**Kick-off: three-axis servo screen printing machine for piston skirts**

Small piston makers and engine rebuilders still coat skirts with graphite paste by hand or by spray. They waste paste, and the print wanders. They run mixed batches with one operator and have no automation staff. We will build 60 machines a year for them.

The machine must:
- take pistons 60 to 100 mm in diameter, 60 to 150 mm high and up to 1.5 kg, loaded by hand
- print right round the skirt and up to 70 mm along it
- place the print within 0.15 mm from piston to piston
- reach 250 pistons an hour with a practised operator
- change piston size within 15 minutes
- take screens up to 650 x 300 mm outside, the limit of the users' washing tanks; screens come out several times a shift

Site limits:
- a bay 2,000 mm wide with an open gangway on each side; the machine goes in endways through a door 1,400 wide and 2,100 high
- at most 550 kg, moved by two people without a fork truck
- one 220 V single-phase, 16 A outlet, and air at 5 to 6 bar
- a heated workshop with paste, solvent and wet rags about, two shifts a day

The operator works from a high stool and needs knee room at least 420 wide, 650 high and 250 deep. Hands must be kept from moving parts in line with ISO 12100 and ISO 13855; electrics follow IEC 60204-1.

The aim is a build cost of $18,000, so that the machine can sell near $30,000. At this volume, tooling has to earn its place.

We are a general machine builder. We cut, weld, machine, assemble and wire in-house. Nearby suppliers cast, forge, mould, extrude, grind, harden, plate and paint, and automation parts come from stockists.

## Design

## What the print asks for

The paste goes on without smear only if mesh and skirt move at the same surface speed. A full turn of a 100 mm piston is π × 100 = 314 mm.

The main load is the blade. A 25 mm cylinder with a 10 mm rod gives 412 mm² × 0.6 MPa = 247 N at 6 bar. I use 245 N, down on the piston and up on the head.

At 250 pistons an hour, each has 14.4 s, handling included.

## Who moves: screen, piston or blade

| Question | Chosen | Rejected, and why |
|---|---|---|
| Print stroke | Screen travels, piston turns on the spot | Piston travels under a fixed screen: table and spindle weigh about 31 kg (estimate), the screen carriage about 15, and the loading place would move |
| Keeping step | A servo for each motion | Rack and pinion: one pitch diameter suits one piston, and we have 60 to 100 mm |
| Clearing the piston | Servo lifts the whole beam 200 mm | Air lift: stops only at its ends, while printing needs the mesh 1.5 mm off the skirt |
| Piston size | Hand table rises 20 mm | Lift goes lower for small pistons: its bottom stop would then let the mesh run 20 mm into a large one |
| Front access | Light curtain | Sliding door: one more movement every cycle |

The cost aim settles the table: three hand screws instead of three more servos. With the table down for 100 mm pistons and up for 60 mm, every skirt's top lies 1,085 mm above the floor. The lift's lower buffers stop the mesh there.

## Holding 245 N half a metre in front of the column

The blades stand 390 mm behind the cabinet's face and the lift screw 854. The column is a U of ground plates, 300 wide, with a 14 mm back and 10 mm sides. Its second moment is about 11.1 × 10⁶ mm⁴.

- Moment: 245 N × 479 mm = 117 N m.
- Tilt over 438 mm of height: 117,000 × 438 / (206,000 × 11.1 × 10⁶) = 0.000022.
- At the blade: 0.000022 × 479 = 0.01 mm, if the screwed plates act as one.

The plates are screwed and dowelled because welding would bow the faces that carry the rails. The saddle's blocks stand 130 mm apart, so each takes about 245 × 464 / 130 / 2 = 437 N from the blade.

## Three servo axes

| Axis | Drive | Gives | Needs |
|---|---|---|---|
| Lift | 2.39 N m, 5 mm lead | 2π × 2.39 × 0.9 / 0.005 = 2,700 N | about 500 N for 51 kg (estimate), plus acceleration |
| Travel | 1.27 N m, 10 mm lead | 718 N | 123 N blade drag at friction 0.5 |
| Spindle | 1.27 N m, 10:1 | 12 N m | 123 N × 0.05 m = 6.1 N m |

The lift motor has a brake, since its screw can run back. It also has far more force than it needs; a 400 W motor is a saving to try.

Travel is 470 mm between buffers, and the limit sensors trip at 231 mm each side. The two blades stand 36 mm apart, so both cover 462 − 36 = 426 mm of the same stencil.

## Seating a piston the same way each time

The skirt slides over a 37 mm mandrel with two narrow lands, 0.1 mm under its bore. A sprung V-fork presses on the gudgeon bosses and clocks the piston without play. An air tailstock with a 40 mm stroke clears the mandrel for loading; its pad turns with the piston on a ball bearing.

The spindle runs in a matched pair of 7005 bearings. At the front one the blade's moment is 245 × 81 = 19.8 N m, or 13 MPa in the 25 mm journal. The housing's seats for bearings and reducer plate are bored in one set-up, so that they share an axis.

For a new size, two screws free the nest; a pilot and one dowel place the next. The table takes ten turns of a 2 mm pitch screw. The tailstock slides along a slotted foot.

## Blades and screen

Both blades ride on one head, which an air cylinder lifts 50 mm. Each has its own cylinder, two guide rods and a depth nut, and rocks 2° to level itself. A regulator sets the squeegee's force.

The screen slides into two channels. Two sprung balls push it against one web and a pin stops it in each channel, so that it returns to its place after washing.

## Materials and processes at 60 a year

No family justifies a mould or a casting pattern.

| Pieces | Material | Process | What it asks |
|---|---|---|---|
| Cabinet frame | S235 tube 40 x 40 x 3 | saw, drill, weld, powder-coat | square cuts, rivet nuts in the thin walls |
| Skins, doors, panels | DC01, 1.5 and 2 mm | laser, fold | inside bend radius equal to thickness |
| Deck | 304 stainless, 1.5 mm | laser, polish | flat; withstands solvent |
| Bed | S235, 16 mm | laser, tap | carries column and table |
| Column plates | S235 | laser, grind, drill | flat faces, dowels |
| Beam | 6061-T6 stock angle | saw, mill | rail bed and ends cut from the angle |
| Saddle, carriage, head, arms | 6061-T6 | mill | few set-ups |
| Guard | 6063-T6 slotted profile, acrylic | saw, tap; laser | screws in the profiles' cores |
| Spindle | 42CrMo4 | turn, grind | ground journal and seal land |
| Table's nut and gibs | phosphor bronze, brass | turn; saw and mill | replaceable wear parts |

Bought: servos, drives, reducer, ball screws, rails, cylinders, valves, switchgear, curtain, hinges, feet and castors.

## Leads to a moving beam

Power lies on the cabinet floor; signals run under the top rails. Leads for the beam climb inside the column and cross in one arched 38 mm conduit. A valve island on the beam keeps most air lines there and gathers its sensors.

The curtain relay cuts drive torque, lets the lift brake close and dumps the air. Check valves hold head and blades. The mains stay on, so loading a piston does not restart the drives.

## Building and servicing it

Weld and coat the cabinet; fit feet, switchgear and deck. Bolt down table and spindle, then the finished column. Add beam, head, screen arms, guard and console; fit doors and panels last.

The lift motor goes in from below with its coupling already clamped. After that only the coupling's upper screw can be reached, behind the column's cover.

## Check against the brief

- **Pistons:** missed below 100 mm diameter; met for heights of 60 to 150 mm, by the tailstock's slot, and for 1.5 kg, which adds only 15 N to the blade's 245: even 196 mm out, at the crown, that raises the journal's 13 MPa only to 15, and its steel yields above 500. The table's rise covers 60 to 100 mm diameter, but each skirt bore needs its own nest, and the model has only the one for a 100 mm piston. For the smaller ones the mandrel's lands, the fork's width and the place of the nest screws have to be worked out: the screws' counterbores span 42 + 10 = 52 mm, while a 60 mm piston with the same 5 mm wall has a 50 mm bore. These nests are then to be tested.
- **Print area:** met, 426 mm of stencil for a 314 mm turn, and 82 mm along, measured from the skirt's edge to the end of the flood blade's straight edge.
- **Placement, 0.15 mm:** to be tested. Reducer backlash of 3 arcmin is 0.044 mm at 50 mm radius, and the nest's play adds 0.05.
- **250 an hour:** to be tested. The planned motions take 6.8 s; 5 s of handling would give 305.
- **15-minute change:** to be tested.
- **Screens 650 x 300:** met, 651 between the channels' webs, which are 340 long.
- **Size:** met. 1,758 wide over the feet, 1,233 deep from console to rear feet, 1,853 high over screw heads. The side gates swing 0.9 m into the gangways.
- **Mass:** met, 492 kg. On a level floor the castors carry 123 kg each on average, the rear ones more. Where the floor is so uneven that two opposite castors carry it all, each has 246 kg, 46 more than a 200 kg castor may bear. They are therefore rated 300 kg each, which leaves room for a mass that lies off centre. Pushing by two is to be tested.
- **Knee room:** met, 480 wide, 746 high, and 286 deep in front of the air unit.
- **Supply:** to be tested. An estimated 1,700 W is 7.7 A. The cylinders are sized at 5 bar.
- **Solvent, two shifts:** not shown. Many solvents craze acrylic, so the panes' material must be chosen for the users' solvent before release. The lives of screws, bearings and cylinders have to be worked out.
- **Guarding:** missed under the curtain's light, otherwise to be tested. The curtain ends 1,477 mm above the floor, its light 22 lower at 1,455, and the header starts at 1,806. Left open, those 351 mm would let an arm reach over. A fixed acrylic pane, screwed to the header and to a rail at 1,500, covers 1,440 to 1,840 and so overlaps the light by 15. It stands 20 mm in front of the light plane, which leaves room for fingers only. The nearest moving part is 150 mm behind the light plane, which allows 75 ms at 2 m/s. Curtain and relay take 22 of them; stopping time within the other 53 is to be tested. Under the light, 865 − 835 = 30 mm stay open above the sill, enough for a flat hand: a strip must close them, and isn't in the model yet.
- **IEC 60204-1 and the ISO 12100 risk assessment:** to be tested.
- **Cost:** not costed; parts and hours have to be priced against the $18,000. The hand table, stock-angle beam and absence of tooling serve it.

Other trade-offs: the bearings' centres are only 12 mm apart, so spindle stiffness needs measuring. With the table up, the screen clears the spindle housing by 3 mm. The tailstock goes limp when the curtain trips, and the fork's springs can then push the piston 2 mm off its seat. That stays open: if trials show that a piston can drop, the tailstock needs a check valve too.

design.py (build123d, millimetres) builds the pieces and their assembly, and ends with product, the parts list, where each made piece names the folder of its shop programs. Its other words: bodies: what moves as one, the first standing still; joins: how the copies of a body hold; joints: a tree, each at 0 in the pose drawn; stops: copies that meet at the end of a range; couples: gears, screws, belts and cables; springs: their two ends; cables: drawn only; order: each copy with the way it comes from, and how far; show: about six seconds of the product at work; bends: pressed aside as the other moves; yearly: how many are made in a year; spec: the ratings, loads, sizes and flows of such a product; drives: what moves each axis; tools: tool points with their payload; unit: two parts of one bought reducer or screw. Part 1 of 6:

FILE: design.py
"""Three-axis servo screen printer for piston skirts: beam lift, screen travel and piston spindle."""
import math
from dataclasses import dataclass

from build123d import *


# ---------------------------------------------------------------- main sizes
WIDTH, DEPTH, HEIGHT = 1700, 1000, 1850
UNDERSIDE, DECK_Z = 125, 795
KNEE_X, KNEE_Y = 240, 355  # half width and depth of the knee recess
LIFT_Y = 854  # lift screw, behind the cabinet's face
BEAM_Y, BEAM_Z = 674, 1274  # travel screw
CARRIAGE_X = -65
BLADE_X, BLADE_Y = 18, 390  # squeegee right of the middle, flood blade left of it
MESH_Z = 1090
CONDUIT_Y, CONDUIT_XS, CONDUIT_Z, CONDUIT_GLAND = 799, (200, 460), 1335, 40  # from the column to the beam
SPINDLE_Z = 1035  # low enough for the largest piston under a fitted screen
LIFT_DOWN, LIFT_UP, TRAVEL = 5, 195, 470  # on the lower buffers the mesh just reaches the skirt
HEAD_STROKE, BLADE_STROKE, TAIL_STROKE, TABLE_SET = 50, 25, 40, 10
TABLE_RISE = 20  # the table is down for the 100 mm piston and up for the 60 mm one: every skirt prints at one height
RESERVE = 5  # stroke left in the blade and tail cylinders, so that they press
OFF_CONTACT = 1.5  # the squeegee bends the mesh down this far onto the piston

# ---------------------------------------------------------------- standard sizes
PITCH = {3: 0.5, 4: 0.7, 5: 0.8, 6: 1, 8: 1.25, 10: 1.5, 12: 1.75, 16: 2}
TAP_DRILL = {3: 2.5, 4: 3.3, 5: 4.2, 6: 5, 8: 6.8, 10: 8.5, 12: 10.2, 16: 14}
CLEARANCE = {3: 3.4, 4: 4.5, 5: 5.5, 6: 6.6, 8: 9, 10: 11}
COUNTERBORE = {3: 6.5, 4: 8, 5: 10, 6: 11, 8: 15, 10: 18}
CAP_HEAD = {3: 5.5, 4: 7, 5: 8.5, 6: 10, 8: 13, 10: 16}  # ISO 4762
BUTTON_HEAD = {3: 5.7, 4: 7.6, 5: 9.5, 6: 10.5, 8: 14}  # ISO 7380
HEX_KEY = {3: 2.5, 4: 3, 5: 4, 6: 5, 8: 6, 10: 8}
RIVET_NUT = {4: (6, 11), 5: (7, 13), 6: (9, 15)}  # hole and length
CLINCH_NUT = {3: (4.2, 6.3, 1.5), 4: (5.4, 7.9, 2)}  # hole, body and height
LEAD_IN, RELIEF = 0.5, 2

X, Y, Z = Vector(1, 0, 0), Vector(0, 1, 0), Vector(0, 0, 1)
ORIGIN = (0, 0, 0)
BOTH = (-1, 1)
CUT = Mode.SUBTRACT
STANDING = (Align.CENTER, Align.CENTER, Align.MIN)


# ---------------------------------------------------------------- features
def about(size, middle=0):
    """The two ends of a size that is centred on middle."""
    return middle - size / 2, middle + size / 2


def grid(xs, ys, zs):
    """Every point of a rectangular pattern; a plain number is one row."""
    xs, ys, zs = [v if isinstance(v, (tuple, list)) else [v] for v in (xs, ys, zs)]
    return [(x, y, z) for x in xs for y in ys for z in zs]


def row(count, pitch, middle=0):
    return [middle + (k - (count - 1) / 2) * pitch for k in range(count)]


def circle(d, z, count=4, start=45):
    turns = [math.radians(start + k * 360 / count) for k in range(count)]
    return [(d / 2 * math.cos(a), d / 2 * math.sin(a), z) for a in turns]


def frame(at, z, x):
    return Plane(at, x_dir=x, z_dir=z).location


def point(place, at=ORIGIN):
    return (place * Pos(at)).position


def heading(place, way):
    return point(place, way) - point(place)


def block(xs, ys, zs, mode=Mode.ADD, r=0, along=Axis.Z):
    """A box between limits; r rounds its edges along one axis."""
    limits = (xs, ys, zs)
    with BuildPart() as box:
        with Locations(tuple(sum(v) / 2 for v in limits)):
            Box(*(abs(v[1] - v[0]) for v in limits))
        if r:
            fillet(box.edges().filter_by(along), r)
    add(box.part, mode=mode)


def rods(d, starts, way, length, mode=Mode.ADD):
    with Locations(*[Plane(p, z_dir=way) for p in starts]):
        Cylinder(d / 2, length, align=STANDING, mode=mode)


def holes(d, starts, way, depth):
    rods(d, starts, way, depth, CUT)


def seats(d, starts, way, depth):
    """Bores that something fits into, each with its lead-in."""
    holes(d, starts, way, depth)
    with Locations(*[Plane(p, z_dir=way) for p in starts]):
        Cone(d / 2 + LEAD_IN, d / 2, LEAD_IN, align=STANDING, mode=CUT)


def blind_threads(d, starts, way, depth, pitch=None):
    """Tapped holes, drilled three pitches deeper than their thread."""
    holes(d, starts, way, depth)
    holes(d - pitch if pitch else TAP_DRILL[d], starts, way, depth + 3 * (pitch or PITCH[d]))


def slots(width, length, starts, along, way, depth, mode=CUT, taper=0):
    with BuildSketch(*[Plane(p, x_dir=along, z_dir=way) for p in starts]) as sketch:
        SlotOverall(length, width)
    extrude(sketch.sketch, depth, dir=way, taper=taper, mode=mode)


@dataclass
class Slot:
    """A slot milled between two centres."""
    width: float
    a: tuple
    b: tuple
    depth: float
    lead_in: bool = False

    def cut(self, way):
        a, b, mouth = Vector(self.a), Vector(self.b), self.width + 2 * LEAD_IN
        slots(self.width, (b - a).length + self.width, [(a + b) / 2], b - a, way, self.depth)
        if self.lead_in:
            slots(mouth, (b - a).length + mouth, [(a + b) / 2], b - a, way, LEAD_IN, taper=45)


def hexagon(flats, z0, z1, mode=Mode.ADD):
    with BuildSketch(Plane.XY.offset(z0)) as sketch:
        RegularPolygon(flats / 2, 6, major_radius=False)
    extrude(sketch.sketch, z1 - z0, mode=mode)


def outline(plane, corners):
    """A sketch through corners (u, v); a third number is that corner's radius."""
    with BuildSketch(plane) as sketch:
        Polygon(*[c[:2] for c in corners], align=None)
        for u, v, r in [c for c in corners if len(c) == 3]:
            fillet(sketch.vertices().sort_by_distance((u, v, 0))[0], r)
    return sketch.sketch


def prism(way, corners, limits, mode=Mode.ADD):
    """An outline extruded between limits. Its corners are (y, z) along X, (x, z) along Y, (x, y) along Z."""
    start, end = sorted(limits)
    plane = Plane.YZ.offset(start) if way == X else Plane.XZ.offset(-start) if way == Y else Plane.XY.offset(start)
    extrude(outline(plane, corners), end - start, dir=way, mode=mode)


def turned(corners, mode=Mode.ADD):
    """A half section (radius, z) revolved about Z."""
    revolve(outline(Plane.XZ, corners), Axis.Z, mode=mode)


def steps(start, *lands, bore=0, edge=LEAD_IN):
    """The half section of a stepped round piece with chamfered edges: each land is (diameter, z at its end)."""
    radii = [0, *(d / 2 for d, _ in lands), 0]
    corners, z0 = [(bore / 2, start)], start
    for k, (d, z1) in enumerate(lands):
        r = d / 2
        corners += [(r - edge, z0), (r, z0 + edge)] if edge and r > radii[k] + edge else [(r, z0)]
        corners += [(r, z1 - edge), (r - edge, z1)] if edge and r > radii[k + 2] + edge else [(r, z1)]
        z0 = z1
    return corners + [(bore / 2, z0)]


def folded(way, path, t, limits):
    """Sheet of thickness t that lies left of path, bent at an inside radius of t."""
    points = [Vector(*p) for p in path]
    runs = [(b - a).normalized() for a, b in zip(points, points[1:])]
    near, far = [], []
    for p, a, b in zip(points, [runs[0], *runs], [*runs, runs[-1]]):
        q = p + Z.cross(a + b) * (t / (1 + a.dot(b)))
        turn = a.cross(b).Z
        radii = ((), ()) if abs(turn) < 1e-6 else ((2 * t,), (t,)) if turn > 0 else ((t,), (2 * t,))
        near.append((p.X, p.Y, *radii[0]))
        far.append((q.X, q.Y, *radii[1]))
    prism(way, near + far[::-1], limits)


def barbs(across, length, behind):
    """Two catches on a body that snaps into a panel from +Z; behind is the panel's thickness."""
    for side in BOTH:
        y = side * across / 2
        prism(X, [(y - side, -behind), (y + side * 0.6, -behind), (y, -behind - 4), (y - side, -behind - 4)], about(length))


# ---------------------------------------------------------------- screw patterns
SCREWS = []


@dataclass
class Screws:
    """One pattern of screws; the pieces that it joins take their holes from it."""
    name: str
    d: int
    length: int
    out: Vector  # the way the heads face
    at: list  # on the outer face of the first piece
    grip: float  # from that face to the tapped piece
    frames: list  # where the pattern stands in the machine
    sunk: float = 0
    head: str = "ISO4762"
    slot: Vector = None  # the way the T-slot runs, if the screws go into hammer nuts

    def __post_init__(self):
        SCREWS.append(self)

    def seen_from(self, place, depth=0):
        """Points at that depth and the way in, for a piece that stands at place (None: in the pattern's frame)."""
        for f in [place.inverse() * f for f in self.frames] if place else [Pos()]:
            yield [point(f, Vector(p) - self.out * depth) for p in self.at], heading(f, -self.out)

    def places(self, depth):
        return [f * frame(Vector(p) - self.out * depth, self.out, self.slot) for f in self.frames for p in self.at]

    def fitted(self):
        return placed(make_screw(self.head, self.d, self.length), self.places(self.sunk))


def clear(screws, place=None):
    """Clearance holes, counterbored where the heads are sunk."""
    for starts, way in screws.seen_from(place):
        holes(CLEARANCE[screws.d], starts, way, screws.grip)
        if screws.sunk:
            holes(COUNTERBORE[screws.d], starts, way, screws.sunk)


def tap(screws, place=None, through=0):
    """Tapped holes: through a wall of that thickness, or two pitches past the screws' tips."""
    for starts, way in screws.seen_from(place, screws.grip):
        if through:
            holes(screws.d, starts, way, through)
        else:
            blind_threads(screws.d, starts, way, screws.length + screws.sunk - screws.grip + 2 * PITCH[screws.d])


def nut_holes(nuts, screws, place, wall):
    """Holes for rivet or clinch nuts, where a wall is too thin to tap."""
    for starts, way in screws.seen_from(place, screws.grip):
        holes(nuts[screws.d][0], starts, way, wall)


DOWEL_D, DOWEL_L, DOWEL_DRILL, DOWEL_GRIP = 6, 20, 5.8, 0.01  # ISO 2338 m6
DOWEL_SLOT_W, DOWEL_SLOT_WAY, DOWEL_SLOT_DEPTH = 6.03, 0.5, 13  # a pin has this way to each end of its slot
DOWELS = []


@dataclass(eq=False)
class Dowels:
    """Pins that locate two pieces: each is pressed half into one; the other slides on, centred by a hole and clocked by a slot."""
    out: Vector  # toward the piece that slides on
    at: list  # on the face between the two
    frames: list
    pilots: tuple = ()  # where a pilot centres the piece in place of a first pin

    seen_from = Screws.seen_from

    def __post_init__(self):
        DOWELS.append(self)

    def places(self):
        return [f * Plane(Vector(p) - self.out * (DOWEL_L / 2), z_dir=self.out).location for f in self.frames for p in self.at]

    def slots(self):
        """Each points at what centres the piece, so that the distance between the two is free."""
        centre, *pins = (Vector(p) for p in (*self.pilots, *self.at))
        return [Slot(DOWEL_SLOT_W, *(p + (p - centre).normalized() * end * DOWEL_SLOT_WAY for end in BOTH), DOWEL_SLOT_DEPTH, lead_in=True) for p in pins]


def ream(dowels, place=None, slides_on=False, depth=0):
    """Dowel holes: reamed to that depth, or blind with room for the reamer's lead."""
    for starts, way in dowels.seen_from(place):
        if slides_on:
            way, starts = -way, starts[:1]
            for slot in dowels.slots():
                slot.cut(way)
        seats(DOWEL_D, starts, way, depth or DOWEL_L / 2 + 1)
        if not depth:
            holes(DOWEL_DRILL, starts, way, DOWEL_L / 2 + 3)


def placed(piece, places):
    return [place * piece for place in places]


# ---------------------------------------------------------------- standard parts
SLOT_WASHER_D, SLOT_WASHER_T = 12, 1.6  # ISO 10644: captive under the M6 cap heads that clamp over a slot


def make_screw(head, d, length):
    shank = [(0, -length), (0.4 * d, -length), (d / 2, 0.1 * d - length)]
    with BuildPart() as screw:
        if head == "ISO4762":
            r = CAP_HEAD[d] / 2
            turned([*shank, (d / 2, 0), (r, 0), (r, 0.9 * d), (0.9 * r, d), (0, d)])
            hexagon(HEX_KEY[d], 0.45 * d, d, CUT)
        elif head == "ISO10644":
            add(Pos(0, 0, SLOT_WASHER_T) * make_screw("ISO4762", d, length))
            rods(SLOT_WASHER_D, [ORIGIN], Z, SLOT_WASHER_T)
        elif head == "ISO7380":
            r = BUTTON_HEAD[d] / 2
            turned([*shank, (d / 2, 0), (r, 0), (r, 0.08 * d), (0.8 * r, 0.34 * d), (0.45 * r, 0.55 * d), (0, 0.55 * d)])
            hexagon(0.6 * d, 0.15 * d, d, CUT)
        else:
            turned([*shank, (d / 2, -0.62 * d), (1.12 * d, 0), (0, 0)])
            hexagon(0.6 * d, -0.4 * d, 0, CUT)
    return screw.part


def make_shoulder_screw(d, shoulder, thread, length):
    """ISO 7379, standing on the end of its shoulder."""
    with BuildPart() as screw:
        turned(steps(-length, (thread, 0), (d - 0.03, shoulder), (CAP_HEAD[d], shoulder + 0.7 * d), edge=0.3))
        hexagon(d / 2, shoulder + 1.5, shoulder + d, CUT)
    return screw.part


def make_nut(d, flats, height):
    with BuildPart() as nut:
        hexagon(flats, 0, height)
        Hole(d / 2)
    return nut.part


def make_ring(bore, outside, height, edge=0.3):
    """Washers, bushes, bearing rings and round nuts; with no bore, a dowel."""
    with BuildPart() as ring:
        turned(steps(0, (outside, height), bore=bore, edge=edge))
    return ring.part


def make_rivet_nut(d):
    """Flush with the wall at z = 0; the bulge that holds it is left out"""
    hole, length = RIVET_NUT[d]
    with BuildPart() as nut:
        turned(steps(-length, (hole, 0), bore=d, edge=0))
        holes(d + 0.8, [ORIGIN], -Z, length - 1.4 * d)
    return nut.part


def make_grommet(hole, wall):
    with BuildPart() as grommet:
        turned(steps(-wall, (hole + 0.6, 0), (hole + 6, 3), bore=hole - 4))  # the rubber is squeezed in its hole
    return grommet.part


@dataclass
class Servo:
    """An IEC-style square flange on z = 0, the shaft along +Z, the plugs on +Y."""
    square: float
    length: float
    pilot: float
    circle: float
    screw: int
    shaft: float
    reach: float
    flange: float = 8

    def plug(self, k):
        """The mouth of the power (0) or the encoder (1) socket."""
        return 0, self.square / 2 + 12, (42, 12)[k] - self.length


SERVO_400 = Servo(60, 91, 50, 70, 5, 14, 30)
SERVO_750 = Servo(80, 141, 70, 90, 6, 19, 35)  # with its brake


def make_servo(servo):
    side, cap = about(servo.square), 24 - servo.length
    with BuildPart() as case:
        block(side, side, (cap, -servo.flange), r=4)
        block(about(servo.square - 16), side, (-servo.length, cap), r=14)
        holes(servo.square / 4, circle(servo.circle + 4, 0), -Z, servo.length)
        block(side, side, (-servo.flange, 0), r=4)
        turned(steps(0, (servo.pilot - 0.04, 3)))
        for k in (0, 1):
            _, y, z = servo.plug(k)
            block(about(22), (y - 14, y), about(16, z), r=3, along=Axis.Y)
        holes(CLEARANCE[servo.screw], circle(servo.circle, 0), -Z, servo.flange)
        turned(steps(cap, (servo.shaft + 0.06, cap + 8), (servo.square / 2 + 1, -14), (servo.shaft + 0.06, 3), edge=0), CUT)
    return case.part


def make_rotor(servo):
    cap = 24 - servo.length
    with BuildPart() as rotor:
        turned(steps(cap + 1, (servo.shaft, cap + 8.05), (servo.square / 2, -14.05), (servo.shaft, servo.reach)))
    return rotor.part


def make_coupling(outside, length, first, second):
    """A flexible coupling with clamp hubs, bored first and second."""
    with BuildPart() as coupling:
        turned(steps(0, (outside, 0.38 * length), (outside - 5, 0.62 * length), (outside, length)))
        seats(first, [ORIGIN], Z, length / 2)
        seats(second, [(0, 0, length)], -Z, length / 2)
        holes(5, grid(0.34 * outside, outside / 2, (0.19 * length, 0.81 * length)), -Y, 0.35 * outside)
    return coupling.part


@dataclass
class Guide:
    """A profile rail along X on z = 0, and its block."""
    rail_w: float
    rail_h: float
    block_w: float
    block_l: float
    height: float
    holes: float
    depth: float  # of the threads in the block
    pitch: float = 60

    def section(self, play=0):
        w, h = self.rail_w / 2 + play, self.rail_h
        half = [(w, 0), (w, 0.35 * h), (w - 0.12 * h, 0.47 * h), (w - 0.12 * h, 0.6 * h), (w, 0.72 * h), (w, h - 1), (w - 1, h + play)]
        return half + [(-y, z) for y, z in half[::-1]]


GUIDE_15 = Guide(15, 15, 34, 61, 28, 26, 5)  # HGH15CA
GUIDE_25 = Guide(23, 22, 48, 84, 40, 35, 8)  # HGH25CA


def make_rail(guide, length, screws):
    with BuildPart() as rail:
        prism(X, guide.section(), about(length))
        clear(screws)
    return rail.part


def block_holes(guide):
    return grid(about(guide.holes), about(guide.holes), guide.height)


def make_guide_block(guide, d):
    with BuildPart() as slider:
        block(about(guide.block_l - 22), about(guide.block_w), (5, guide.height))
        block(about(guide.block_l), about(guide.block_w - 1), (5, guide.height - 3))  # end caps and wipers
        prism(X, guide.section(0.04), about(guide.block_l), CUT)
        holes(d, block_holes(guide), -Z, guide.depth)
    return slider.part


def make_ball_nut(screw, body, flange, flats, bolts):
    """DIN 69051 form B; the flange lies under z = 0."""
    with BuildPart() as nut:
        turned(steps(-bolts.grip, (flange, 0), (body - 0.04, 41), bore=screw + 0.1))
        block(about(flange), about(flats), about(200), Mode.INTERSECT)
        clear(bolts)
    return nut.part


BUFFER_D, BUFFER_H = 20, 28


def make_buffer():
    with BuildPart() as buffer:
        turned(steps(-10, (6, 0), (BUFFER_D, BUFFER_H)))
    return buffer.part


SENSOR_H, SENSOR_HOLE, SENSOR_TAIL = 7, 14, 24
SENSOR_LEAD = 3  # a steel edge switches it this far ahead of its axis


def make_sensor():
    """A flat inductive sensor that looks along +Z over its origin."""
    with BuildPart() as sensor:
        block((-6, SENSOR_TAIL), about(12), (0, SENSOR_H), r=1.5)
        with Locations((SENSOR_HOLE, 0, SENSOR_H)):
            CounterBoreHole(CLEARANCE[3] / 2, COUNTERBORE[3] / 2, 3)
    return sensor.part


def sensor_screws(name, places):
    return Screws(name, 3, 10, Z, [(SENSOR_HOLE, 0, SENSOR_H)], SENSOR_H, places, sunk=3)


def make_pull_rim(length, width):
    """A recessed pull: its rim lies on z = 0."""
    with BuildPart() as rim:
        block(about(length), about(width), (0, 3), r=7)
        chamfer(rim.edges().group_by(Axis.Z)[-1], 1.5)
        block(about(length - 22), about(width - 22), (0, 3), CUT, r=3)
    return rim.part


def pull_cutout(length, width):
    return length - 12, width - 12


def make_pull_cup(length, width, panel):
    long, wide = (size - 0.2 for size in pull_cutout(length, width))
    with BuildPart() as cup:
        block(about(long), about(wide), (-18, 0), r=4)
        block(about(long - 4), about(wide - 4), (-16, 0), CUT, r=2)
        barbs(wide, 30, panel)
    return cup.part


# ================================================================ cabinet: sizes
SKIN, SHEET = 2, 1.5
TUBE, TUBE_WALL, TUBE_R = 40, 3, 5  # the welded inner frame
FRAME_TOP = DECK_Z - SHEET
LOW_Z, HIGH_Z = UNDERSIDE + TUBE / 2, FRAME_TOP - TUBE / 2  # middles of the rails
MID_Z = (LOW_Z + HIGH_Z) / 2
OUTER_X, INNER_X = WIDTH / 2 - SKIN - TUBE / 2, KNEE_X + SKIN + TUBE / 2
FRONT_Y, REAR_Y, KNEE_RAIL_Y = SKIN + TUBE / 2, DEPTH - SKIN - TUBE / 2, KNEE_Y + SKIN + TUBE / 2
PEDESTAL_X, PEDESTAL_SPAN = (OUTER_X + INNER_X) / 2, OUTER_X - INNER_X
LONG_RAIL, CROSS_RAIL, POST = 2 * OUTER_X + TUBE, REAR_Y - FRONT_Y - TUBE, HIGH_Z - LOW_Z - TUBE
KNEE_RAIL, TIE_RAIL = 2 * INNER_X - TUBE, PEDESTAL_SPAN - TUBE
FLOOR_Z, FLOOR_LAP = UNDERSIDE + TUBE, 12
BED_T, BED_FRONT = 16, 340
TIE_Y = about(520, DEPTH / 2)
FOOT_X, FOOT_PLATE, FOOT_PLATE_T = 824, 70, 16
CASTOR_X, CASTOR_PLATE_T, CASTOR_TRAIL, CASTOR_DROP, CASTOR_WHEEL, SWIVEL = 790, 10, 35, 70, 80, -20
OPENING_H, GAP, PAN = POST - 14, 2, 24  # door and panel openings, the gap round them, their flanges
PAN_H = OPENING_H - 2 * GAP
DOOR_X, DOOR_W = 546.5, 509
SIDE_PANEL_W, PULL, PULL_Y, PULL_Z = 896, (140, 56), 300, 676 - MID_Z
PIVOT_X = DOOR_W / 2 - 14  # from the door's middle
SILL = (POST - PAN_H) / 2  # between a pan's flange and the rail
SLEEVE_D, SLEEVE_L, SLEEVE_EYE = 10, 15, 10.3  # door pivots
LATCH_X, LATCH_CUTOUT = DOOR_X - 348, (22, 84)
ISOLATOR_Z, ROCKER_Z, ROCKER_CUTOUT = 627, 548, (44, 40)
NAMEPLATE, NAMEPLATE_AT = (180, 92), (-572, 0, 302)
BUTTON_X, BUTTON_Z, BUTTON_BOX, BUTTON_LEAD = 268, 782, 68, 23
BACKPLATE, BACKPLATE_T, BACKPLATE_POSTS = (490, 550), 2, 400
FAN, FAN_Z, GLAND_AT = 120, 150, (200, -250)
PANEL_ROWS = row(3, 230)
CONSOLE_W, CONSOLE_D, CONSOLE_H, CONSOLE_LIP, CONSOLE_SLOPE, CONSOLE_RETURN = 418, 200, 230, 68, 42, 25
CONSOLE_RUN = (CONSOLE_H - CONSOLE_LIP) / math.tan(math.radians(CONSOLE_SLOPE))
CONSOLE_X, CONSOLE_Z, CONSOLE_LEAD = 597, 755, 80
RIB_X, RIB_T, RIB_REACH, RIB_H, RIB_PAD, RIB_PAD_Z = 155, 3, 172, 120, (60, 6), (3, 53)  # two brackets inside carry the console
SCREEN_X, SCREEN_CUTOUT, KEYS_X, KEY_HOLE = -60, (260, 202), 137, 22.3  # 10 inch panel; IEC 60947 22 mm holes
KEY_ROWS = (62, 2, -58)
DECK_WAYS = [(-780, 75), (780, 75), (-690, 925), (-110, 420), (-30, 665)]  # grommets
KNEE_WAY, WAY_D = (150, KNEE_Y, 530), 28
GAUGE_AT, GAUGE_CUTOUT = (145, KNEE_Y, 625), 31  # the pressure switch
RESET_AT = (0, -60, 95)
PANEL_LOCK_Y, PANEL_STOP_Y, PANEL_EYE = 380, 150, 10.6

CABINET = Pos(0, 0, 0)
HALF_TURN = Pos(0, DEPTH, 0) * Rot(0, 0, 180)  # takes the right side to the left, and the front to the rear
FRONT_TOP_RAIL, REAR_TOP_RAIL = Pos(0, FRONT_Y, HIGH_Z), Pos(0, REAR_Y, HIGH_Z)
FRONT_LOW_RAILS = [Pos(side * PEDESTAL_X, FRONT_Y, LOW_Z) * Rot(0, 0, 90 - 90 * side) for side in BOTH]
SIDE_TOP_RAILS = [turn * Pos(OUTER_X, DEPTH / 2, HIGH_Z) * Rot(0, 0, 90) for turn in (CABINET, HALF_TURN)]
SIDE_LOW_RAILS = [Pos(0, 0, LOW_Z - HIGH_Z) * rail for rail in SIDE_TOP_RAILS]
CROSS_RAILS = [Pos(x, DEPTH / 2, z) * Rot(0, 0, 90) for z in (LOW_Z, HIGH_Z) for x in about(2 * INNER_X)]
TIE_RAILS = [Pos(p) for p in grid(about(2 * PEDESTAL_X), TIE_Y, LOW_Z) + grid(about(2 * PEDESTAL_X), DEPTH / 2, HIGH_Z)]
POST_XS = (-OUTER_X, -INNER_X, INNER_X, OUTER_X)
POSTS = [frame(p, Y, Z) for p in grid(POST_XS, FRONT_Y, MID_Z) + grid(about(2 * INNER_X), KNEE_RAIL_Y, MID_Z)]
PANEL_POSTS = [frame(p, Y, Z) for p in grid(POST_XS, REAR_Y, MID_Z)]
PANEL_POSTS += [frame(p, -Y, Z) for p in grid(about(BACKPLATE_POSTS, PEDESTAL_X), TIE_Y[0], MID_Z)]
FEET = [Pos(p) for p in grid(about(2 * FOOT_X), (FRONT_Y, REAR_Y), 0)]
FOOT_PLATES = [foot * Pos(0, 0, UNDERSIDE - FOOT_PLATE_T) * Rot(0, 0, turn) for foot, turn in zip(FEET, (0, -90, 90, 180))]
CASTORS = [Pos(p) for p in grid(about(2 * CASTOR_X), TIE_Y, UNDERSIDE - CASTOR_PLATE_T)]
CASTOR_FORKS = [castor * Rot(0, 0, SWIVEL) for castor in CASTORS]
DOOR_STOPS = [frame((side * (INNER_X + TUBE / 2 + 8), PAN, MID_Z + 150), Y, X) for side in BOTH]
DOOR_STOPS += [turn * frame((WIDTH / 2 - PAN, y, HIGH_Z - TUBE / 2 - 8), -X, Z) for turn in (CABINET, HALF_TURN) for y in about(2 * PANEL_STOP_Y, DEPTH / 2)]
SIDE_SKINS = [frame((x, DEPTH / 2, MID_Z), X, Y) for x in (WIDTH / 2 - SKIN, -WIDTH / 2)]
PLUG_AT, PLUG_D = (870, 147), 22
PLUGS = [frame((side * WIDTH / 2, *PLUG_AT), X * side, Y) for side in (1, -1)]
DOORS = [frame((side * DOOR_X, 0, MID_Z), -Y, X) for side in BOTH]
SIDE_PANELS = [turn * frame((WIDTH / 2, DEPTH / 2, MID_Z), X, Y) for turn in (CABINET, HALF_TURN)]
REAR_PANELS = [frame((side * PEDESTAL_X, DEPTH, MID_Z), Y, -X) for side in BOTH]


def on_rails(pan, xs):
    """Places on the rails under and over a pan, each facing its flange."""
    return [pan * frame((x, end * POST / 2, -PAN / 2), -Y * end, X) for end in BOTH for x in xs]


PIVOTS = [place for side, door in zip(BOTH, DOORS) for place in on_rails(door, [side * PIVOT_X])]
# A side panel stands on two pins and swings in over two ball catches against its stops; two screws from inside then lock it
PANEL_FEET = [place for panel in SIDE_PANELS for place in on_rails(panel, about(2 * PULL_Y))[:2]]
BALL_CATCHES = [place for panel in SIDE_PANELS for place in on_rails(panel, about(2 * PULL_Y))[2:]]
PANEL_LOCKS = [place for panel in SIDE_PANELS for place in on_rails(panel, about(2 * PANEL_LOCK_Y))[2:]]
PULLS = [panel * Pos(y, PULL_Z) for panel in SIDE_PANELS for y in about(2 * PULL_Y)]
LATCHES = [door * Pos(-side * LATCH_X, 0) for side, door in zip(BOTH, DOORS)]
CAM_DROP = 25
CAMS = [latch * Pos(0, -CAM_DROP) * Rot(0, 0, turn) for latch, turn in zip(LATCHES, (0, 180))]
ISOLATOR, ROCKER = DOORS[1] * Pos(0, ISOLATOR_Z - MID_Z), DOORS[1] * Pos(0, ROCKER_Z - MID_Z)
NAMEPLATE_PLACE = frame(NAMEPLATE_AT, -Y, X)
BUTTON_BOXES = [frame((side * BUTTON_X, 0, BUTTON_Z), -Y, X) for side in BOTH]
PANEL = frame((PEDESTAL_X, TIE_Y[0] - TUBE / 2 - BACKPLATE_T, MID_Z), -Y, X)
FAN_PLACE = REAR_PANELS[1] * Pos(0, FAN_Z)
MAINS_GLAND = REAR_PANELS[1] * Pos(-GLAND_AT[0], GLAND_AT[1], SHEET)
MAINS_PLUG = frame((450, DEPTH + 75, 20), -X, Y)  # on the floor behind
CONSOLE = Pos(CONSOLE_X, 0, CONSOLE_Z)
RIBS = [CONSOLE * Pos(x, 0, 0) for x in about(2 * RIB_X)]
SLOPE_LOCAL = Pos(0, CONSOLE_RUN / 2 - CONSOLE_D, (CONSOLE_H + CONSOLE_LIP) / 2) * Rot(CONSOLE_SLOPE, 0, 0)
SLOPE = CONSOLE * SLOPE_LOCAL
KEYS = [SLOPE * Pos(KEYS_X, y, SHEET) for y in KEY_ROWS]
AIR_UNIT, TAIL_VALVE = frame((35, KNEE_Y, 530), -Y, X), frame((50, KNEE_Y + SKIN, 485), Y, X)
DUMP_VALVE = Pos(126, 440, FLOOR_Z + SHEET)
PRESSURE_SWITCH = frame(GAUGE_AT, -Y, X)
FRONT_WAYS = [(10, side * (BUTTON_X + BUTTON_LEAD)) for side in BOTH] + [(22, CONSOLE_X + CONSOLE_LEAD)]  # diameter, x

# Switchgear on the backplate: x of its middle, width, height, depth
DIN_ROWS, DIN_LENGTH, DIN_H = (170, -215), 360, 7.5
BREAKER, CONTACTOR, SUPPLY = (150, 36, 82, 70), (100, 45, 78, 86), (45, 40, 124, 112)
SAFETY_RELAY, CURTAIN_RELAY = (8, 22.5, 100, 112), (-25, 22.5, 100, 112)
BRAKE_RELAY, PLC = (-58, 16, 80, 68), (-125, 100, 90, 82)
TERMINALS = (100, 140, 48, 42)
DRIVE, DRIVE_Y = (50, 170, 155), -30
DRIVES = [PANEL * Pos(x, DRIVE_Y) for x in row(3, 75, -55)]
FILTER, FILTER_PLACE = (52, 85, 40), PANEL * Pos(130, DRIVE_Y)
EARTH_BAR_H, TOOTHED_T, STUD_FOOT, STUD_L = 10, 0.5, 1, 12
EARTH_STUDS = [frame((660, SHEET, 545), Y, X), Pos(600, 100, FLOOR_Z + SHEET), frame((450, 745, CONDUIT_Z), -Z, X)]  # door, cabinet and beam
EARTH_STUDS += [frame((WIDTH / 2 - SHEET, 300, 270), -X, -Y)]  # the panel beside the switchgear
DOOR_LEADS, CLAMP_AXIS = list(zip(row(4, 10), (3, 4, 7, 7))), 6.5  # place and diameter of each lead in the clamps
CABLE_CLAMPS = [frame((770, SHEET, 435), Y, -X), frame((770, 115, FLOOR_Z + SHEET), Z, -X)]
WAY_BUSHES = [frame((x, y, HIGH_Z), Y * way, X) for (_, x), front in zip(FRONT_WAYS, (-3, -3, -SKIN)) for y, way in ((front, -1), (SKIN + TUBE, 1))]

CASTOR_SCREWS = Screws("Castor screw", 8, 12, -Z, grid(about(92), about(50), -3), 3, CASTORS)
REAR_SCREWS = Screws("Rear panel screw", 5, 16, Z, grid(about(PEDESTAL_SPAN), PANEL_ROWS, SHEET), SHEET + SKIN, REAR_PANELS, head="ISO7380")
BACKPLATE_SCREWS = Screws("Backplate screw", 5, 16, Z, grid(about(BACKPLATE_POSTS), PANEL_ROWS, 0), BACKPLATE_T, [PANEL])
DIN_SCREWS = Screws("DIN rail screw", 4, 6, Z, grid(about(DIN_LENGTH - 40), 0, 1), 1, [PANEL * Pos(0, y) for y in DIN_ROWS], head="ISO7380")
DRIVE_SCREWS = Screws("Drive screw", 4, 10, Z, grid(0, about(DRIVE[1] + 14), 4), 4, DRIVES)
FILTER_SCREWS = Screws("Filter screw", 4, 10, Z, grid(0, about(FILTER[1] + 14), 4), 4, [FILTER_PLACE])
EARTH_SCREWS = Screws("Earth bar screw", 4, 16, Z, grid(about(70), 0, EARTH_BAR_H + TOOTHED_T), EARTH_BAR_H + TOOTHED_T, [PANEL * Pos(130, -135)])
FAN_SCREWS = Screws("Fan screw", 4, 20, Z, grid(about(105), about(105), SHEET + 8), SHEET + 8, [FAN_PLACE], head="ISO7380")
ISOLATOR_SCREWS = Screws("Isolator screw", 4, 16, Z, circle(80, 14, 2), 14 + SHEET, [ISOLATOR], sunk=8)
NAMEPLATE_SCREWS = Screws("Nameplate screw", 3, 5, Z, grid(about(NAMEPLATE[0] - 12), about(NAMEPLATE[1] - 12), SHEET), SHEET, [NAMEPLATE_PLACE], head="ISO7380")
BUTTON_SCREWS = Screws("Button box screw", 4, 16, Z, grid(0, about(20, HIGH_Z - BUTTON_Z), 3), 3 + SKIN, BUTTON_BOXES)
TRAY_SCREWS = Screws("Console screw", 6, 25, -Y, grid(about(30), -SKIN - RIB_PAD[1], HIGH_Z - CONSOLE_Z + 8), 2 * SKIN + RIB_PAD[1], RIBS)
HOOD_LOW_SCREWS = Screws("Hood floor screw", 4, 8, -Z, grid(about(300), 15 - CONSOLE_D, -SKIN), SKIN + SHEET, [CONSOLE], head="ISO7380")
HOOD_BACK_SCREWS = Screws("Hood back screw", 4, 8, Y, grid(about(300), 0, CONSOLE_H - 15), SKIN + SHEET, [CONSOLE], head="ISO7380")
AIR_UNIT_SCREWS = Screws("Air unit screw", 4, 8, Z, grid(about(56, 10), 72, 3), 3, [AIR_UNIT])
TAIL_VALVE_SCREWS = Screws("Tail valve screw", 4, 25, Z, grid(-15, about(18), 20), 20, [TAIL_VALVE])
DUMP_VALVE_SCREWS = Screws("Dump valve screw", 4, 35, Z, grid(0, about(28), 30), 30, [DUMP_VALVE])
PIVOT_SCREWS = Screws("Door pivot screw", 6, 30, Z, [(0, 0, SLEEVE_L)], SLEEVE_L, PIVOTS)
PANEL_PIN_SCREWS = Screws("Panel pin screw", 6, 25, Z, [(0, 0, SILL)], SILL, PANEL_FEET)  # their heads are the pins
PANEL_LOCK_SCREWS = Screws("Panel lock screw", 6, 30, Z, [(0, 0, SLEEVE_L)], SLEEVE_L, PANEL_LOCKS)


def behind(wall, *patterns):
    return [place * Rot(180, 0, 0) for screws in patterns for place in screws.places(screws.grip + wall)]


CLINCHED = {
    "Console hood-1": behind(0, HOOD_LOW_SCREWS, HOOD_BACK_SCREWS),
    "Backplate-1": behind(BACKPLATE_T, DIN_SCREWS, DRIVE_SCREWS, FILTER_SCREWS, EARTH_SCREWS),
    "Knee liner-1": behind(SKIN, AIR_UNIT_SCREWS, TAIL_VALVE_SCREWS),
    "Middle floor-1": behind(SHEET, DUMP_VALVE_SCREWS),
}
CLINCH_NUTS = [(sheet, place) for sheet, places in CLINCHED.items() for place in places]


# ================================================================ cabinet: welded frame
def box_tube(length):
    with BuildSketch(Plane.YZ) as section:
        RectangleRounded(TUBE, TUBE, TUBE_R)
        RectangleRounded(TUBE - 2 * TUBE_WALL, TUBE - 2 * TUBE_WALL, TUBE_R - TUBE_WALL, mode=CUT)
    extrude(section.sketch, length / 2, both=True)


PAN_LINE = PAN / 2 - FRONT_Y  # pivots and catches, from the middle of their rail
STUD_WAY = 18


def make_front_top_rail():
    with BuildPart() as rail:
        box_tube(LONG_RAIL)
        for screws in (LONG_SILL_SCREWS, TRAY_SCREWS, BUTTON_SCREWS):
            nut_holes(RIVET_NUT, screws, FRONT_TOP_RAIL, TUBE_WALL)
        holes(RIVET_NUT[6][0], grid(about(2 * (DOOR_X + PIVOT_X)), PAN_LINE, -TUBE / 2), Z, TUBE_WALL)
        for d, x in FRONT_WAYS:
            holes(d, [(x, -TUBE / 2, 0)], Y, TUBE)
    return rail.part


def make_rear_top_rail():
    with BuildPart() as rail:
        box_tube(LONG_RAIL)
        nut_holes(RIVET_NUT, LONG_SILL_SCREWS, REAR_TOP_RAIL, TUBE_WALL)
    return rail.part


def make_rear_low_rail():
    with BuildPart() as rail:
        box_tube(LONG_RAIL)
        holes(STUD_WAY, grid(about(2 * FOOT_X), 0, -TUBE / 2), Z, TUBE_WALL)
    return rail.part


def make_front_low_rail():
    with BuildPart() as rail:
        box_tube(PEDESTAL_SPAN + TUBE)
        holes(STUD_WAY, [(FOOT_X - PEDESTAL_X, 0, -TUBE / 2)], Z, TUBE_WALL)
        holes(RIVET_NUT[6][0], grid(DOOR_X + PIVOT_X - PEDESTAL_X, about(2 * PAN_LINE), TUBE / 2), -Z, TUBE_WALL)  # one for each hand
    return rail.part


def make_side_top_rail():
    with BuildPart() as rail:
        box_tube(CROSS_RAIL)
        nut_holes(RIVET_NUT, SIDE_SILL_SCREWS, SIDE_TOP_RAILS[0], TUBE_WALL)
        holes(RIVET_NUT[6][0], grid(about(2 * PULL_Y) + about(2 * PANEL_LOCK_Y), PAN_LINE, -TUBE / 2), Z, TUBE_WALL)
    return rail.part


def make_side_low_rail():
    with BuildPart() as rail:
        box_tube(CROSS_RAIL)
        holes(RIVET_NUT[6][0], grid(about(2 * PULL_Y), PAN_LINE, TUBE / 2), -Z, TUBE_WALL)
    return rail.part


def make_cross_rail():
    with BuildPart() as rail:
        box_tube(CROSS_RAIL)
    return rail.part


def make_tie_rail():
    with BuildPart() as rail:
        box_tube(TIE_RAIL)
    return rail.part


def make_knee_rail():
    with BuildPart() as rail:
        box_tube(KNEE_RAIL)
    return rail.part


def make_frame_post():
    with BuildPart() as post:
        box_tube(POST)
    return post.part


def make_panel_post():
    with BuildPart() as post:
        box_tube(POST)
        holes(RIVET_NUT[REAR_SCREWS.d][0], grid(PANEL_ROWS, 0, TUBE / 2), -Z, TUBE_WALL)
    return post.part


def deck_openings(top, depth):
    """What passes through both deck and bed: the lift motor and the leads."""
    block(about(100), about(110, LIFT_Y - 6), (top - depth, top), CUT, r=10)
    holes(WAY_D, [(x, y, top) for x, y in DECK_WAYS], -Z, depth)
    holes(RISER_D, [(RISER[0], LIFT_Y + RISER[1], top)], -Z, depth)


BED, DECK = Pos(0, 0, FRAME_TOP - BED_T), Pos(0, 0, FRAME_TOP)


def make_bed_plate():
    with BuildPart() as bed:
        block(about(KNEE_RAIL), (BED_FRONT, REAR_Y - TUBE / 2), (0, BED_T))
        deck_openings(BED_T, BED_T)
        for screws in (COLUMN_SCREWS, TABLE_SCREWS):
            tap(screws, BED, BED_T)
    return bed.part


def make_foot_plate():
    side = (-TUBE / 2, FOOT_PLATE - TUBE / 2)
    with BuildPart() as plate:
        block(side, side, (0, FOOT_PLATE_T), r=8)
        Hole(16 / 2)
    return plate.part


def make_castor_plate():
    with BuildPart() as plate:
        block(about(110), about(100), (0, CASTOR_PLATE_T), r=6)
        tap(CASTOR_SCREWS, through=CASTOR_PLATE_T)
    return plate.part


def make_door_stop():
    with BuildPart() as stop:
        block(about(16), about(40), (0, SKIN))
    return stop.part


# ================================================================ cabinet: skins, doors and panels
FRONT_SKIN, REAR_SKIN = frame((0, SKIN, MID_Z), -Y, X), frame((0, DEPTH - SKIN, MID_Z), Y, -X)
SKIN_H = FRAME_TOP - UNDERSIDE
KNEE_TOP = MID_Z + OPENING_H / 2


def pedestal_face():
    block(about(WIDTH), about(SKIN_H), (0, SKIN))
    for x in about(2 * DOOR_X):
        block(about(DOOR_W + 2 * GAP, x), about(OPENING_H), (0, SKIN), CUT, r=2)


def make_front_skin():
    with BuildPart() as skin:
        pedestal_face()
        block(about(2 * KNEE_X), (-SKIN_H, OPENING_H / 2), (0, SKIN), CUT, r=2)
        for screws in (TRAY_SCREWS, BUTTON_SCREWS):
            clear(screws, FRONT_SKIN)
        for d, x in FRONT_WAYS:
            holes(d, [(x, HIGH_Z - MID_Z, 0)], Z, SKIN)
    return skin.part


def make_rear_skin():
    with BuildPart() as skin:
        pedestal_face()
        clear(REAR_SCREWS, REAR_SKIN)
    return skin.part


def make_side_skin():
    with BuildPart() as skin:
        block(about(DEPTH - 2 * SKIN), about(SKIN_H), (0, SKIN))
        block(about(SIDE_PANEL_W + 2 * GAP), about(OPENING_H), (0, SKIN), CUT, r=2)
        holes(PLUG_D, [(PLUG_AT[0] - DEPTH / 2, PLUG_AT[1] - MID_Z, 0)], Z, SKIN)
    return skin.part


def make_knee_liner():
    with BuildPart() as liner:
        folded(Z, [(-KNEE_X, SKIN), (-KNEE_X, KNEE_Y), (KNEE_X, KNEE_Y), (KNEE_X, SKIN)], SKIN, (UNDERSIDE, KNEE_TOP))
        for screws in (AIR_UNIT_SCREWS, TAIL_VALVE_SCREWS):
            nut_holes(CLINCH_NUT, screws, CABINET, SKIN)
        holes(WAY_D, [KNEE_WAY], Y, SKIN)
        block(about(GAUGE_CUTOUT, GAUGE_AT[0]), (KNEE_Y, KNEE_Y + SKIN), about(GAUGE_CUTOUT, GAUGE_AT[2]), CUT, r=1, along=Axis.Y)
    return liner.part


def make_knee_roof():
    with BuildPart() as roof:
        block(about(KNEE_RAIL), (SKIN, KNEE_Y + SKIN), (0, SHEET))
    return roof.part


FLOOR_Y = about(CROSS_RAIL + 2 * FLOOR_LAP, DEPTH / 2)


def make_left_floor():
    with BuildPart() as floor:
        block(about(TIE_RAIL - 2), FLOOR_Y, (0, SHEET), r=3)
    return floor.part


def make_right_floor():
    with BuildPart() as floor:
        add(make_left_floor())
        for x in about(BACKPLATE_POSTS):
            block(about(TUBE + 12, x), about(TUBE + 12, TIE_Y[0]), (0, SHEET), CUT, r=3)
    return floor.part


def make_middle_floor():
    with BuildPart() as floor:
        block(about(KNEE_RAIL - 2), (KNEE_RAIL_Y + TUBE / 2 - FLOOR_LAP, FLOOR_Y[1]), (0, SHEET), r=3)
        nut_holes(CLINCH_NUT, DUMP_VALVE_SCREWS, Pos(0, 0, FLOOR_Z), SHEET)
    return floor.part


def make_deck():
    with BuildPart() as deck:
        block(about(WIDTH), (0, DEPTH), (0, SHEET), r=2)
        deck_openings(SHEET, SHEET)
        for screws in (COLUMN_SCREWS, TABLE_SCREWS, LONG_SILL_SCREWS, SIDE_SILL_SCREWS):
            clear(screws, DECK)
    return deck.part


def pan(width):
    """A face on z = 0 with four flanges folded back, relieved at the corners."""
    relief = 4 * SHEET + 1
    for way, across, along in ((Y, width, PAN_H), (X, PAN_H, width)):
        a, b = about(across)
        folded(way, [(b, -PAN), (b, 0), (a, 0), (a, -PAN)], SHEET, about(along - relief))


def cabinet_door(side):
    pan(DOOR_W)
    holes(SLEEVE_EYE, [(side * PIVOT_X, -PAN_H / 2, -PAN / 2)], Y, PAN_H)
    block(about(LATCH_CUTOUT[0], -side * LATCH_X), about(LATCH_CUTOUT[1]), (-SHEET, 0), CUT, r=8)


def make_left_door():
    with BuildPart() as door:
        cabinet_door(-1)
        nut_holes(CLINCH_NUT, NAMEPLATE_SCREWS, DOORS[0], SHEET)
    return door.part


def make_right_door():
    with BuildPart() as door:
        cabinet_door(1)
        clear(ISOLATOR_SCREWS, DOORS[1])
        holes(KEY_HOLE, [(0, ISOLATOR_Z - MID_Z, 0)], -Z, SHEET)
        block(about(ROCKER_CUTOUT[0]), about(ROCKER_CUTOUT[1], ROCKER_Z - MID_Z), (-SHEET, 0), CUT, r=1)
    return door.part


def make_side_panel():
    long, wide = pull_cutout(*PULL)
    with BuildPart() as panel:
        pan(SIDE_PANEL_W)
        holes(PANEL_EYE, grid(about(2 * PULL_Y), -PAN_H / 2, -PAN / 2), Y, SHEET)
        holes(5, grid(about(2 * PULL_Y), PAN_H / 2, -PAN / 2), -Y, SHEET)  # for the catches' balls
        holes(PANEL_EYE, grid(about(2 * PANEL_LOCK_Y), PAN_H / 2, -PAN / 2), -Y, SHEET)
        for y in about(2 * PULL_Y):
            block(about(long, y), about(wide, PULL_Z), (-SHEET, 0), CUT, r=4)
    return panel.part


def rear_panel():
    block(about(PEDESTAL_SPAN + 30), about(OPENING_H + 40), (0, SHEET), r=6)
    clear(REAR_SCREWS)


def make_vent_panel():
    with BuildPart() as panel:
        rear_panel()
        slots(6, 90, grid(row(3, 110), row(8, 16, FAN_Z), 0), X, Z, SHEET)
    return panel.part


def make_fan_panel():
    with BuildPart() as panel:
        rear_panel()
        holes(FAN - 6, [(0, FAN_Z, 0)], Z, SHEET)
        clear(FAN_SCREWS, REAR_PANELS[1])
        holes(20.3, [(-GLAND_AT[0], GLAND_AT[1], 0)], Z, SHEET)  # M20 gland
    return panel.part


def make_nameplate():
    with BuildPart() as plate:
        block(about(NAMEPLATE[0]), about(NAMEPLATE[1]), (0, SHEET), r=3)
        clear(NAMEPLATE_SCREWS)
    return plate.part


PIVOT_SPACER = steps(0, (16, SILL - 0.1), bore=SLEEVE_EYE)
TOP_SPACER = steps(0, (16, SILL - 0.9), bore=SLEEVE_EYE)  # leaves room for the scatter of frame and door


def make_top_spacer():
    with BuildPart() as spacer:
        turned(TOP_SPACER)
    return spacer.part


def make_pivot_spacer():
    with BuildPart() as spacer:
        turned(PIVOT_SPACER)
    return spacer.part


def make_backplate():
    with BuildPart() as plate:
        block(about(BACKPLATE[0]), about(BACKPLATE[1]), (-BACKPLATE_T, 0), r=6)
        clear(BACKPLATE_SCREWS)
        for screws in (DIN_SCREWS, DRIVE_SCREWS, FILTER_SCREWS, EARTH_SCREWS):
            nut_holes(CLINCH_NUT, screws, PANEL, BACKPLATE_T)
    return plate.part

# ================================================================ console
CONSOLE_SIDE = [(-SKIN, CONSOLE_H), (CONSOLE_RUN - CONSOLE_D, CONSOLE_H), (-CONSOLE_D, CONSOLE_LIP), (-CONSOLE_D, 0)]
CHEEKS = [CONSOLE * Pos(x, 0, 0) for x in about(CONSOLE_W - SHEET)]
RESET = CHEEKS[0] * frame(Vector(RESET_AT) - X * (SHEET / 2), -X, Y)


def make_console_tray():
    with BuildPart() as tray:
        folded(X, [(3 - CONSOLE_D, -SKIN), (0, -SKIN), (0, CONSOLE_H - 3)], SKIN, about(CONSOLE_W))
        for screws in (TRAY_SCREWS, HOOD_LOW_SCREWS, HOOD_BACK_SCREWS):
            clear(screws, CONSOLE)
        holes(FRONT_WAYS[-1][0], [(CONSOLE_LEAD, 0, HIGH_Z - CONSOLE_Z)], -Y, SKIN)
    return tray.part


def make_console_pad():
    with BuildPart() as pad:
        block(about(RIB_PAD[0]), (-SKIN - RIB_PAD[1], -SKIN), RIB_PAD_Z, r=4, along=Axis.Y)
        clear(TRAY_SCREWS)
    return pad.part


def make_console_rib():
    pad, top = -SKIN - RIB_PAD[1], RIB_PAD_Z[1]
    with BuildPart() as rib:
        prism(X, [(pad, 0), (pad, top), (-SKIN, top), (-SKIN, RIB_H), (-14, RIB_H, 5), (-RIB_REACH, 12, 5), (-RIB_REACH, 0)], about(RIB_T))
    return rib.part


def make_console_hood():
    with BuildPart() as hood:
        folded(X, [(-SKIN, CONSOLE_H - CONSOLE_RETURN), *CONSOLE_SIDE, (CONSOLE_RETURN - CONSOLE_D, 0)], SHEET, about(CONSOLE_W - 2 * SHEET))
        with BuildSketch(Plane(SLOPE_LOCAL)):
            with Locations((SCREEN_X, 0)):
                RectangleRounded(*SCREEN_CUTOUT, 2)
            with Locations(*[(KEYS_X, y) for y in KEY_ROWS]):
                Circle(KEY_HOLE / 2)
        extrude(amount=-SHEET, mode=CUT)
        for screws in (HOOD_LOW_SCREWS, HOOD_BACK_SCREWS):
            holes(CLINCH_NUT[screws.d][0], screws.at, -screws.out, screws.grip)
    return hood.part


def make_console_cheek():
    with BuildPart() as cheek:
        prism(X, [(*corner, 2 * SHEET) for corner in [*CONSOLE_SIDE, (-SKIN, 0)]], about(SHEET))
    return cheek.part


def make_reset_cheek():
    with BuildPart() as cheek:
        add(make_console_cheek())
        holes(KEY_HOLE, [Vector(RESET_AT) - X * SHEET], X, 2 * SHEET)
    return cheek.part


def make_button_plate():
    with BuildPart() as plate:
        block(about(108), about(205), (0, SHEET), r=3)
        holes(KEY_HOLE, grid(0, KEY_ROWS, 0), Z, SHEET)
    return plate.part


# ================================================================ cabinet: bought parts
def make_foot_pad():
    with BuildPart() as pad:
        turned([(0, 0), (55, 0, 3), (55, 26), (0, 26)])
    return pad.part


def make_foot_bell():
    with BuildPart() as bell:
        turned([(0, 26), (55, 26), (55, 38, 5), (40, 41, 6), (21, 66, 6), (8, 68), (8, 150), (0, 150)])
        hexagon(27, 66, 86)
    return bell.part


def make_castor_fork():
    with BuildPart() as fork:
        with BuildSketch():
            RectangleRounded(108, 76, 8, rotation=-SWIVEL)
        extrude(amount=-3)
        rods(70, [(0, 0, -3)], -Z, 17)
        prism(X, [(32, -20), (-42, -20), (-CASTOR_TRAIL - 16, -CASTOR_DROP - 14, 10), (-CASTOR_TRAIL + 14, -CASTOR_DROP - 14, 10)], about(48))
        block(about(40), about(200), (-24, -100), CUT)
        rods(12, [(-27, -CASTOR_TRAIL, -CASTOR_DROP)], X, 54)
        clear(CASTOR_SCREWS, CASTOR_FORKS[0])
    return fork.part


def make_castor_wheel():
    with BuildPart() as wheel:
        turned([(6.05, -19.9), (CASTOR_WHEEL / 2, -19.9, 6), (CASTOR_WHEEL / 2, 19.9, 6), (6.05, 19.9)])
    return wheel.part


def make_blanking_plug():
    with BuildPart() as plug:
        turned(steps(-SKIN, (PLUG_D + 0.4, 0), (PLUG_D + 4, 1.5)))
    return plug.part


def make_ball_catch():
    with BuildPart() as catch:
        turned([(0, -15), (3, -15), (3, SILL - 1), (2.5, SILL), (1.2, SILL + 1.3), (0, SILL + 1.3)])  # the panel floats on the sprung balls
        hexagon(10, 0, SILL - 1)
    return catch.part


def make_latch():
    wide, high = (size - 0.2 for size in LATCH_CUTOUT)
    with BuildPart() as latch:
        slots(28, 94, [ORIGIN], Y, Z, 4, Mode.ADD)
        slots(20, 84, [(0, 0, 2)], Y, Z, 2)
        slots(17, 56, [(0, 12, 2)], Y, Z, 3, Mode.ADD)  # flush lever
        rods(15, [(0, -CAM_DROP - 4, 2)], Z, 3)  # release button
        block(about(wide), about(high), (-22, 0), r=8)
        barbs(high, 5, SHEET)
        holes(10.1, [(0, -CAM_DROP, -22)], Z, 18)
    return latch.part


def make_latch_cam():
    behind = SKIN + TUBE
    with BuildPart() as cam:
        rods(10, [(0, 0, -4.05)], -Z, behind - 4)
        slots(20, 92, [(36, 0, -behind)], X, -Z, 3, Mode.ADD)
    return cam.part


def make_isolator_plate():
    with BuildPart() as plate:
        block(about(76), about(82), (0, 14), r=14)
        fillet(plate.edges().group_by(Axis.Z)[-1], 2)
        rods(68, [(0, 0, 14)], Z, 6)
        block(about(22), (-41, -33), (10, 28), r=3.5)  # padlock lug
        holes(6, [(0, -41, 23)], Y, 8)
        Hole(4)
        clear(ISOLATOR_SCREWS)
    return plate.part


def make_isolator_knob():
    with BuildPart() as knob:
        turned([(0, -12), (4, -12), (4, 20), (31, 20), (30, 36, 5), (0, 38)])
        block(about(12), about(54), (30, 46), r=5)
    return knob.part


def make_isolator():
    with BuildPart() as switch:
        block(about(70), about(70), (-62, -SHEET), r=4)
        holes(8, [ORIGIN], -Z, 12)
        tap(ISOLATOR_SCREWS)
    return switch.part


def make_lamp_switch():
    wide, high = (size - 0.2 for size in ROCKER_CUTOUT)
    with BuildPart() as switch:
        block(about(54), about(52), (0, 10), r=3)
        block(about(wide), about(high), (-28, 0), r=1)
        barbs(high, 12, SHEET)
        block(about(26), about(28), (5, 10), CUT)
    return switch.part


def make_lamp_rocker():
    with BuildPart() as rocker:
        prism(X, [(-14, 5), (14, 5), (14, 14), (0, 11), (-14, 11)], about(26))
    return rocker.part


def make_button_base():
    with BuildPart() as base:
        block(about(BUTTON_BOX), about(BUTTON_BOX), (0, 28), r=6)
        block(about(BUTTON_BOX - 6), about(BUTTON_BOX - 6), (3, 28), CUT, r=3)
        holes(10, grid(about(2 * BUTTON_LEAD), HIGH_Z - BUTTON_Z, 0), Z, 3)
        clear(BUTTON_SCREWS)
    return base.part


def make_button_lid():
    with BuildPart() as lid:
        block(about(BUTTON_BOX), about(BUTTON_BOX), (28, 54), r=6)
        fillet(lid.edges().group_by(Axis.Z)[-1], 3)
        block(about(BUTTON_BOX - 6), about(BUTTON_BOX - 6), (28, 50), CUT, r=3)
        rods(42, [(0, 0, 54)], Z, 2)
        Hole(11)
        holes(6, grid(about(52), about(52), 54), -Z, 2)
    return lid.part


def make_start_button():
    with BuildPart() as button:
        turned([(0, 29), (11, 29), (11, 56), (17, 56), (17, 63, 2), (12, 63), (12, 66, 2), (0, 66)])
    return button.part


KEY_BODY = [(0, -40), (10, -40), (10, -14), (11, -14), (11, 0)]


def make_key_body():
    with BuildPart() as body:
        turned([*KEY_BODY, (17, 0), (16, 8, 2), (0, 8)])
    return body.part


def make_key_cap():
    with BuildPart() as cap:
        turned([(0, 8), (12.5, 8), (12.5, 16, 3), (0, 16)])
    return cap.part


def make_stop_mushroom():
    with BuildPart() as mushroom:
        turned([(0, 8), (13, 8), (13, 16), (21, 18), (21, 32, 4), (0, 34)])
    return mushroom.part
